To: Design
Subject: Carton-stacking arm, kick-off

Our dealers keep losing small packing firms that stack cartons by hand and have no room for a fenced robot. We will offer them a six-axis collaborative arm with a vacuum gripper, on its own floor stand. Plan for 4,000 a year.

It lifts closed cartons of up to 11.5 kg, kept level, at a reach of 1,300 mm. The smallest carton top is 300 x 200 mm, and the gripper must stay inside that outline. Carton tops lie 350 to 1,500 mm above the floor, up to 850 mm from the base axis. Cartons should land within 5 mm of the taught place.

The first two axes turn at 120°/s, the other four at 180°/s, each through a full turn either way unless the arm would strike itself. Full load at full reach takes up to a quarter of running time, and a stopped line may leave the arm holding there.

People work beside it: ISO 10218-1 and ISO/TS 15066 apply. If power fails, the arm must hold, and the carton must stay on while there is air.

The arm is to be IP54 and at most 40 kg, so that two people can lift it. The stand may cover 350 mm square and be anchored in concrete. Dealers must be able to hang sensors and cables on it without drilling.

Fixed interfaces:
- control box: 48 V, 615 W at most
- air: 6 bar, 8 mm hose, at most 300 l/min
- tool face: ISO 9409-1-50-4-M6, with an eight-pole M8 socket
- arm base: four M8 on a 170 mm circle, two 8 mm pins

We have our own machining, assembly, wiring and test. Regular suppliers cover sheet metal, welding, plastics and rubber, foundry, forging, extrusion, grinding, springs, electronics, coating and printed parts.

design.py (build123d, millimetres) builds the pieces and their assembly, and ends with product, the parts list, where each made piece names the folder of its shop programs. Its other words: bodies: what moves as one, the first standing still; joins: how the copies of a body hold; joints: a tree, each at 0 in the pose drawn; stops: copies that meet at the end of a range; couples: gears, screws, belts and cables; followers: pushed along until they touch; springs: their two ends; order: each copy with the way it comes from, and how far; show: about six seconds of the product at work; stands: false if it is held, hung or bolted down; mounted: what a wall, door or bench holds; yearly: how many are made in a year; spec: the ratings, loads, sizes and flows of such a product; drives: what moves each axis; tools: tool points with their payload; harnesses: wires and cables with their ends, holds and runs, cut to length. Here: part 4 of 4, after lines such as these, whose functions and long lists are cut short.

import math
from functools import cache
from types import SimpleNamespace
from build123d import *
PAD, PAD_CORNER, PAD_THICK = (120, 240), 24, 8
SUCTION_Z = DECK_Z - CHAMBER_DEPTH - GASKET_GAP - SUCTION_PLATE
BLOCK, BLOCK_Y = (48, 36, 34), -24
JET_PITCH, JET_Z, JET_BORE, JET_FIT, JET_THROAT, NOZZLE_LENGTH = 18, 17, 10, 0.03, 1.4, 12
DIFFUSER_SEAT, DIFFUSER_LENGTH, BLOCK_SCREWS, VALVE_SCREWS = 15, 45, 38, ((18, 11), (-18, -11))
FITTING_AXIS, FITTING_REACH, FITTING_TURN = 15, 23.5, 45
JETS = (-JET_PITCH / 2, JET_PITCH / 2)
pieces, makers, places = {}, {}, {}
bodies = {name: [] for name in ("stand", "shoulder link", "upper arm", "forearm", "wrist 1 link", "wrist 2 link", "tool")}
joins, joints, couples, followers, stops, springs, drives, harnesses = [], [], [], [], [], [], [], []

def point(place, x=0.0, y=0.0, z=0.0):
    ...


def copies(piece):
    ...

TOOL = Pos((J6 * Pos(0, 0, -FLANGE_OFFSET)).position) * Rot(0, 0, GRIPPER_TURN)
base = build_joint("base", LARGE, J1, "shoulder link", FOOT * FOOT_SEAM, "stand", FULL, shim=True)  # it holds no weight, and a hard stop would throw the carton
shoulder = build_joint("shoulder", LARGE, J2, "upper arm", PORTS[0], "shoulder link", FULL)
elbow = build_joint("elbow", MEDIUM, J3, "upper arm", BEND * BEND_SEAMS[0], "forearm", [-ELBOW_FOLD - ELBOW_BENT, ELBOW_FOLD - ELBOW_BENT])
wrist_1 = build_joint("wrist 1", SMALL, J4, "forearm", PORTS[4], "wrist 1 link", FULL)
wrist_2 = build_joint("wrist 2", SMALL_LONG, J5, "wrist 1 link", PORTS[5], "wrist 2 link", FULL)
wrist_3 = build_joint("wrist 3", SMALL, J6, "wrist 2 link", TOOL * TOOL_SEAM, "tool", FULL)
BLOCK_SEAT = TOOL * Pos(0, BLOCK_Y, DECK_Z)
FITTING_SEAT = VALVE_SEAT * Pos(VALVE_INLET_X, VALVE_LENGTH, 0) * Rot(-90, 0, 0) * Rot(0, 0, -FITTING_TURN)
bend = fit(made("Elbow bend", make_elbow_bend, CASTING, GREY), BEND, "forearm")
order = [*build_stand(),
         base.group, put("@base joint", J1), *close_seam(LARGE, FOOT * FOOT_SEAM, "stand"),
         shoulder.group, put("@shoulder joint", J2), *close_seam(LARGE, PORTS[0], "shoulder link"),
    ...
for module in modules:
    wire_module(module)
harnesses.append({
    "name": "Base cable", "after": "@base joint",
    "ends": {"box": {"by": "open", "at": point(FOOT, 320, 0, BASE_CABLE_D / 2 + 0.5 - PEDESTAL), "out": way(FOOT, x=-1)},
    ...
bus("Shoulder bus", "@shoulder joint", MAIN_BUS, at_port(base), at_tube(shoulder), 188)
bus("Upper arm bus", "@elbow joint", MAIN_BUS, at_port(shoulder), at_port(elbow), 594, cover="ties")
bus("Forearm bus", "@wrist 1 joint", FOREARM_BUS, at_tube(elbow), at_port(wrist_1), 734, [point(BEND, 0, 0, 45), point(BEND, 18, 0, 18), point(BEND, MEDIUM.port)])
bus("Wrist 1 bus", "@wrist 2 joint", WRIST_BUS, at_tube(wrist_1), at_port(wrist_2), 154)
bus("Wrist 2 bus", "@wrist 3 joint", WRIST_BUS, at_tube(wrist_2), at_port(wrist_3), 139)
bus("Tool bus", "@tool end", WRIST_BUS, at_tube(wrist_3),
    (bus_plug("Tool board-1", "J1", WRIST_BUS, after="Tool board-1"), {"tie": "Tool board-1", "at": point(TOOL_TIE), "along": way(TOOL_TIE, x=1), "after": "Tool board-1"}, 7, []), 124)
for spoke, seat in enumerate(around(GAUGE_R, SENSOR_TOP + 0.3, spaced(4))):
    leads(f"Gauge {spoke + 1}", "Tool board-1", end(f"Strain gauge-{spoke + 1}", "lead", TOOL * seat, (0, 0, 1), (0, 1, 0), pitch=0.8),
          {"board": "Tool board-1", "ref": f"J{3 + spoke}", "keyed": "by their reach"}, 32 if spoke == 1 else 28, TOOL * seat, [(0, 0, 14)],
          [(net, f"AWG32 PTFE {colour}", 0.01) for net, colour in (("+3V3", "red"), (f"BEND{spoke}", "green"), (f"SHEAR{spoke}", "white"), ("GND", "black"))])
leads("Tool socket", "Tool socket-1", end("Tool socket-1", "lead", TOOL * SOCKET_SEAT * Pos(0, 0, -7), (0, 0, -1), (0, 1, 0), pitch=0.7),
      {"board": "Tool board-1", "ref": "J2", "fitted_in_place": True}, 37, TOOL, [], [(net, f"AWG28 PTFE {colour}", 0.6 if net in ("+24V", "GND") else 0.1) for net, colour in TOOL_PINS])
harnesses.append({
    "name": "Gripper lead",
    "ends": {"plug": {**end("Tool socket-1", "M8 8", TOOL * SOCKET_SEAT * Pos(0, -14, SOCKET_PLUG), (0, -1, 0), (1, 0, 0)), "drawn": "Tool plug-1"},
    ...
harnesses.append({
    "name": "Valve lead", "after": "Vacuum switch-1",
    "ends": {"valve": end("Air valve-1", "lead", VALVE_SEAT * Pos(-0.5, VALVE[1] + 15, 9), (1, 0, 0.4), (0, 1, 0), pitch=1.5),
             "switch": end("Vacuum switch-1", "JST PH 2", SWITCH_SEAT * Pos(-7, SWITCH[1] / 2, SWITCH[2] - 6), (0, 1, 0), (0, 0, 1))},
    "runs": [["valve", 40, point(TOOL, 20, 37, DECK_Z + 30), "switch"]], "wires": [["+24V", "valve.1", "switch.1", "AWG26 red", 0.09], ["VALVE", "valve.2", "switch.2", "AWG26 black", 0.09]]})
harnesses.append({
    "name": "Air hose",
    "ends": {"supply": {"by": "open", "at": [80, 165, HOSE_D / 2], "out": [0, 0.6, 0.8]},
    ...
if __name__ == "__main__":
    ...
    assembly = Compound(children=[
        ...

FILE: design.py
        *copies("Bearing 6805 outer ring"),  # Bearing 6805 outer ring
        *copies("Bearing 6805 inner ring"),  # Bearing 6805 inner ring
        *copies("Small circlip"),  # Small circlip
        *copies("Medium bearing clamp"),  # Medium bearing clamp
        *copies("Medium wave spring"),  # Medium wave spring
        *copies("Medium shaft seal"),  # Medium shaft seal
        *copies("Medium gear seal"),  # Medium gear seal
        *copies("Medium spline seal"),  # Medium spline seal
        *copies("Medium brim seal"),  # Medium brim seal
        *copies("Medium stator"),  # Medium stator
        *copies("Medium rotor"),  # Medium rotor
        *copies("Medium rotor hub"),  # Medium rotor hub
        *copies("Medium brake star"),  # Medium brake star
        *copies("Medium disc spring"),  # Medium disc spring
        *copies("Medium thrust washer"),  # Medium thrust washer
        *copies("Medium friction washer"),  # Medium friction washer
        *copies("Medium brake solenoid"),  # Medium brake solenoid
        *copies("Medium solenoid plunger"),  # Medium solenoid plunger
        *copies("Medium encoder ring"),  # Medium encoder ring
        *copies("Medium motor read head"),  # Medium motor read head
        *copies("Medium output read head"),  # Medium output read head
        *copies("Medium encoder hub"),  # Medium encoder hub
        *copies("Medium encoder retainer"),  # Medium encoder retainer
        *copies("Medium mounting plate"),  # Medium mounting plate
        *copies("Tube bearing 15 outer ring"),  # Tube bearing 15 outer ring
        *copies("Tube bearing 15 inner ring"),  # Tube bearing 15 inner ring
        *copies("Medium grommet"),  # Medium grommet
        *copies("Medium drive board"),  # Medium drive board
        *copies("Medium cap gasket"),  # Medium cap gasket
        *copies("Medium cap"),  # Medium cap
        *copies("Cap screw M4x35"),  # Cap screw M4x35
        *copies("Cap screw M4x25"),  # Cap screw M4x25

        *copies("Cap screw M3x20"),  # Cap screw M3x20
        *copies("Cap screw M3x45"),  # Cap screw M3x45
        *copies("Small housing"),  # Small housing
        *copies("Small slide ring"),  # Small slide ring
        *copies("Small flexspline"),  # Small flexspline
        *copies("Small circular spline"),  # Small circular spline
        *copies("Small wave generator"),  # Small wave generator
        *copies("Small output bearing outer ring"),  # Small output bearing outer ring
        *copies("Small output bearing inner ring"),  # Small output bearing inner ring
        *copies("Small gear plate"),  # Small gear plate
        *copies("Small output flange"),  # Small output flange
        *copies("Small cable tube"),  # Small cable tube
        *copies("Small motor shaft"),  # Small motor shaft
        *copies("Bearing 6804 outer ring"),  # Bearing 6804 outer ring
        *copies("Bearing 6804 inner ring"),  # Bearing 6804 inner ring
        *copies("Wrist bearing circlip"),  # Wrist bearing circlip
        *copies("Small bearing clamp"),  # Small bearing clamp
        *copies("Small wave spring"),  # Small wave spring
        *copies("Small shaft seal"),  # Small shaft seal
        *copies("Small gear seal"),  # Small gear seal
        *copies("Small spline seal"),  # Small spline seal
        *copies("Small brim seal"),  # Small brim seal
        *copies("Small stator"),  # Small stator
        *copies("Small rotor"),  # Small rotor
        *copies("Small rotor hub"),  # Small rotor hub
        *copies("Small brake star"),  # Small brake star
        *copies("Small disc spring"),  # Small disc spring
        *copies("Small thrust washer"),  # Small thrust washer
        *copies("Small friction washer"),  # Small friction washer
        *copies("Small brake solenoid"),  # Small brake solenoid
        *copies("Small solenoid plunger"),  # Small solenoid plunger
        *copies("Small encoder ring"),  # Small encoder ring
        *copies("Small motor read head"),  # Small motor read head
        *copies("Small output read head"),  # Small output read head
        *copies("Small encoder hub"),  # Small encoder hub
        *copies("Small encoder retainer"),  # Small encoder retainer
        *copies("Small mounting plate"),  # Small mounting plate
        *copies("Small grommet"),  # Small grommet
        *copies("Small drive board"),  # Small drive board
        *copies("Small cap gasket"),  # Small cap gasket
        *copies("Small cap"),  # Small cap
        *copies("Cap screw M3x30"),  # Cap screw M3x30
        *copies("Cap screw M3x40"),  # Cap screw M3x40
        *copies("Long wrist housing"),  # Long wrist housing
        *copies("Elbow bend"),  # Elbow bend
        *copies("Floor plate"),  # Floor plate
        *copies("Column"),  # Column
        *copies("Top plate"),  # Top plate
        *copies("Foot"),  # Foot
        *copies("Foot seal"),  # Foot seal
        *copies("Dowel 8x20"),  # Dowel 8x20
        *copies("Countersunk screw M12x35"),  # Countersunk screw M12x35
        *copies("Countersunk screw M12x45"),  # Countersunk screw M12x45
        *copies("Cap screw M8x40"),  # Cap screw M8x40
        *copies("Cap screw M4x8"),  # Cap screw M4x8
        *copies("Cable clip"),  # Cable clip
        *copies("Cap screw M4x10"),  # Cap screw M4x10
        *copies("Cable gland"),  # Cable gland
        *copies("Countersunk screw M5x14"),  # Countersunk screw M5x14
        *copies("Large band"),  # Large band
        *copies("Shoulder flare"),  # Shoulder flare
        *copies("Upper tube end"),  # Upper tube end
        *copies("Upper tube"),  # Upper tube
        *copies("Dowel 4x6"),  # Dowel 4x6
        *copies("Countersunk screw M4x12"),  # Countersunk screw M4x12
        *copies("Medium band"),  # Medium band
        *copies("Forearm flare"),  # Forearm flare
        *copies("Forearm tube end"),  # Forearm tube end
        *copies("Forearm tube"),  # Forearm tube
        *copies("Countersunk screw M3x10"),  # Countersunk screw M3x10
        *copies("Small band"),  # Small band
        *copies("Tool housing"),  # Tool housing
        *copies("Tool flange"),  # Tool flange
        *copies("Force sensor body"),  # Force sensor body
        *copies("Strain gauge"),  # Strain gauge
        *copies("Tool seal"),  # Tool seal
        *copies("Dowel 5x10"),  # Dowel 5x10
        *copies("Tool board"),  # Tool board
        *copies("Cap screw M4x16"),  # Cap screw M4x16
        *copies("Button screw M5x16"),  # Button screw M5x16
        *copies("Standoff M3x5"),  # Standoff M3x5
        *copies("Cap screw M3x5"),  # Cap screw M3x5
        *copies("Tool socket"),  # Tool socket
        *copies("Flange adapter"),  # Flange adapter
        *copies("Dowel 6x10"),  # Dowel 6x10
        *copies("Vacuum chamber"),  # Vacuum chamber
        *copies("Bumper"),  # Bumper
        *copies("Chamber gasket"),  # Chamber gasket
        *copies("Suction plate"),  # Suction plate
        *copies("Foam pad"),  # Foam pad
        *copies("Ejector block"),  # Ejector block
        *copies("Ejector housing"),  # Ejector housing
        *copies("Silencer"),  # Silencer
        *copies("Insert M4"),  # Insert M4
        *copies("Insert M3"),  # Insert M3
        *copies("Insert M5"),  # Insert M5
        *copies("Screw sleeve"),  # Screw sleeve
        *copies("Nozzle"),  # Nozzle
        *copies("Diffuser"),  # Diffuser
        *copies("Air valve"),  # Air valve
        *copies("Air fitting"),  # Air fitting
        *copies("Vacuum switch"),  # Vacuum switch
        *copies("Valve seal"),  # Valve seal
        *copies("Suction seal"),  # Suction seal
        *copies("Button screw M4x40"),  # Button screw M4x40
        *copies("Switch seal"),  # Switch seal
        *copies("Countersunk screw M6x14"),  # Countersunk screw M6x14
        *copies("Button screw M5x55"),  # Button screw M5x55
        *copies("Tool plug"),  # Tool plug
        *copies("Hose tie 110"),  # Hose tie 110
        *copies("Hose tie 86"),  # Hose tie 86
    ])

product = {
    "name": "Six-axis collaborative arm, 1300 mm, with foam vacuum gripper",
    "yearly": 4000,
    "pieces": pieces, "bodies": bodies, "joins": joins, "joints": joints, "couples": couples, "followers": followers, "stops": stops, "springs": springs, "drives": drives,
    "harnesses": harnesses, "order": order,
    "tools": [{"on": "Foam pad-1", "at": point(TOOL, z=SUCTION_Z - PAD_THICK), "payload_kg": 11.5}],  # 12.5 kg at the flange, less 1 kg for the gripper
    "stands": False, "mounted": ["Floor plate-1"],
    "show": [
        {"move": {"shoulder": -12, "elbow": -14, "wrist 1": -26}, "seconds": 0.8},
        {"move": {"base": -100, "wrist 2": 20, "wrist 3": -90}, "seconds": 1.3},
        {"move": {"shoulder": 22, "elbow": -38, "wrist 1": -16, "wrist 2": 0}, "seconds": 1},
        {"move": {"shoulder": -12, "elbow": -14, "wrist 1": -26}, "seconds": 1},
        {"move": {"base": 0, "wrist 3": 270}, "seconds": 2.2},
        {"move": {"shoulder": 0, "elbow": 0, "wrist 1": 0}, "seconds": 0.8}],
    "spec": {
        "grams": 33500 + 1100 + 17000,
        "volts": 48, "watts": 615, "ip": 54,
        "flows": [{"of": "air", "bar": 6, "in": point(FITTING_SEAT, FITTING_REACH - 2, 0, FITTING_AXIS), "bore": JET_THROAT,
                   "out": point(BLOCK_SEAT, x, DIFFUSER_SEAT - DIFFUSER_LENGTH - BLOCK[1] / 2 + 2, JET_Z)} for x in JETS],
        "mates": [["Tool flange-1", "PCD 50"], ["Foot-1", "PCD 170"]]},
}
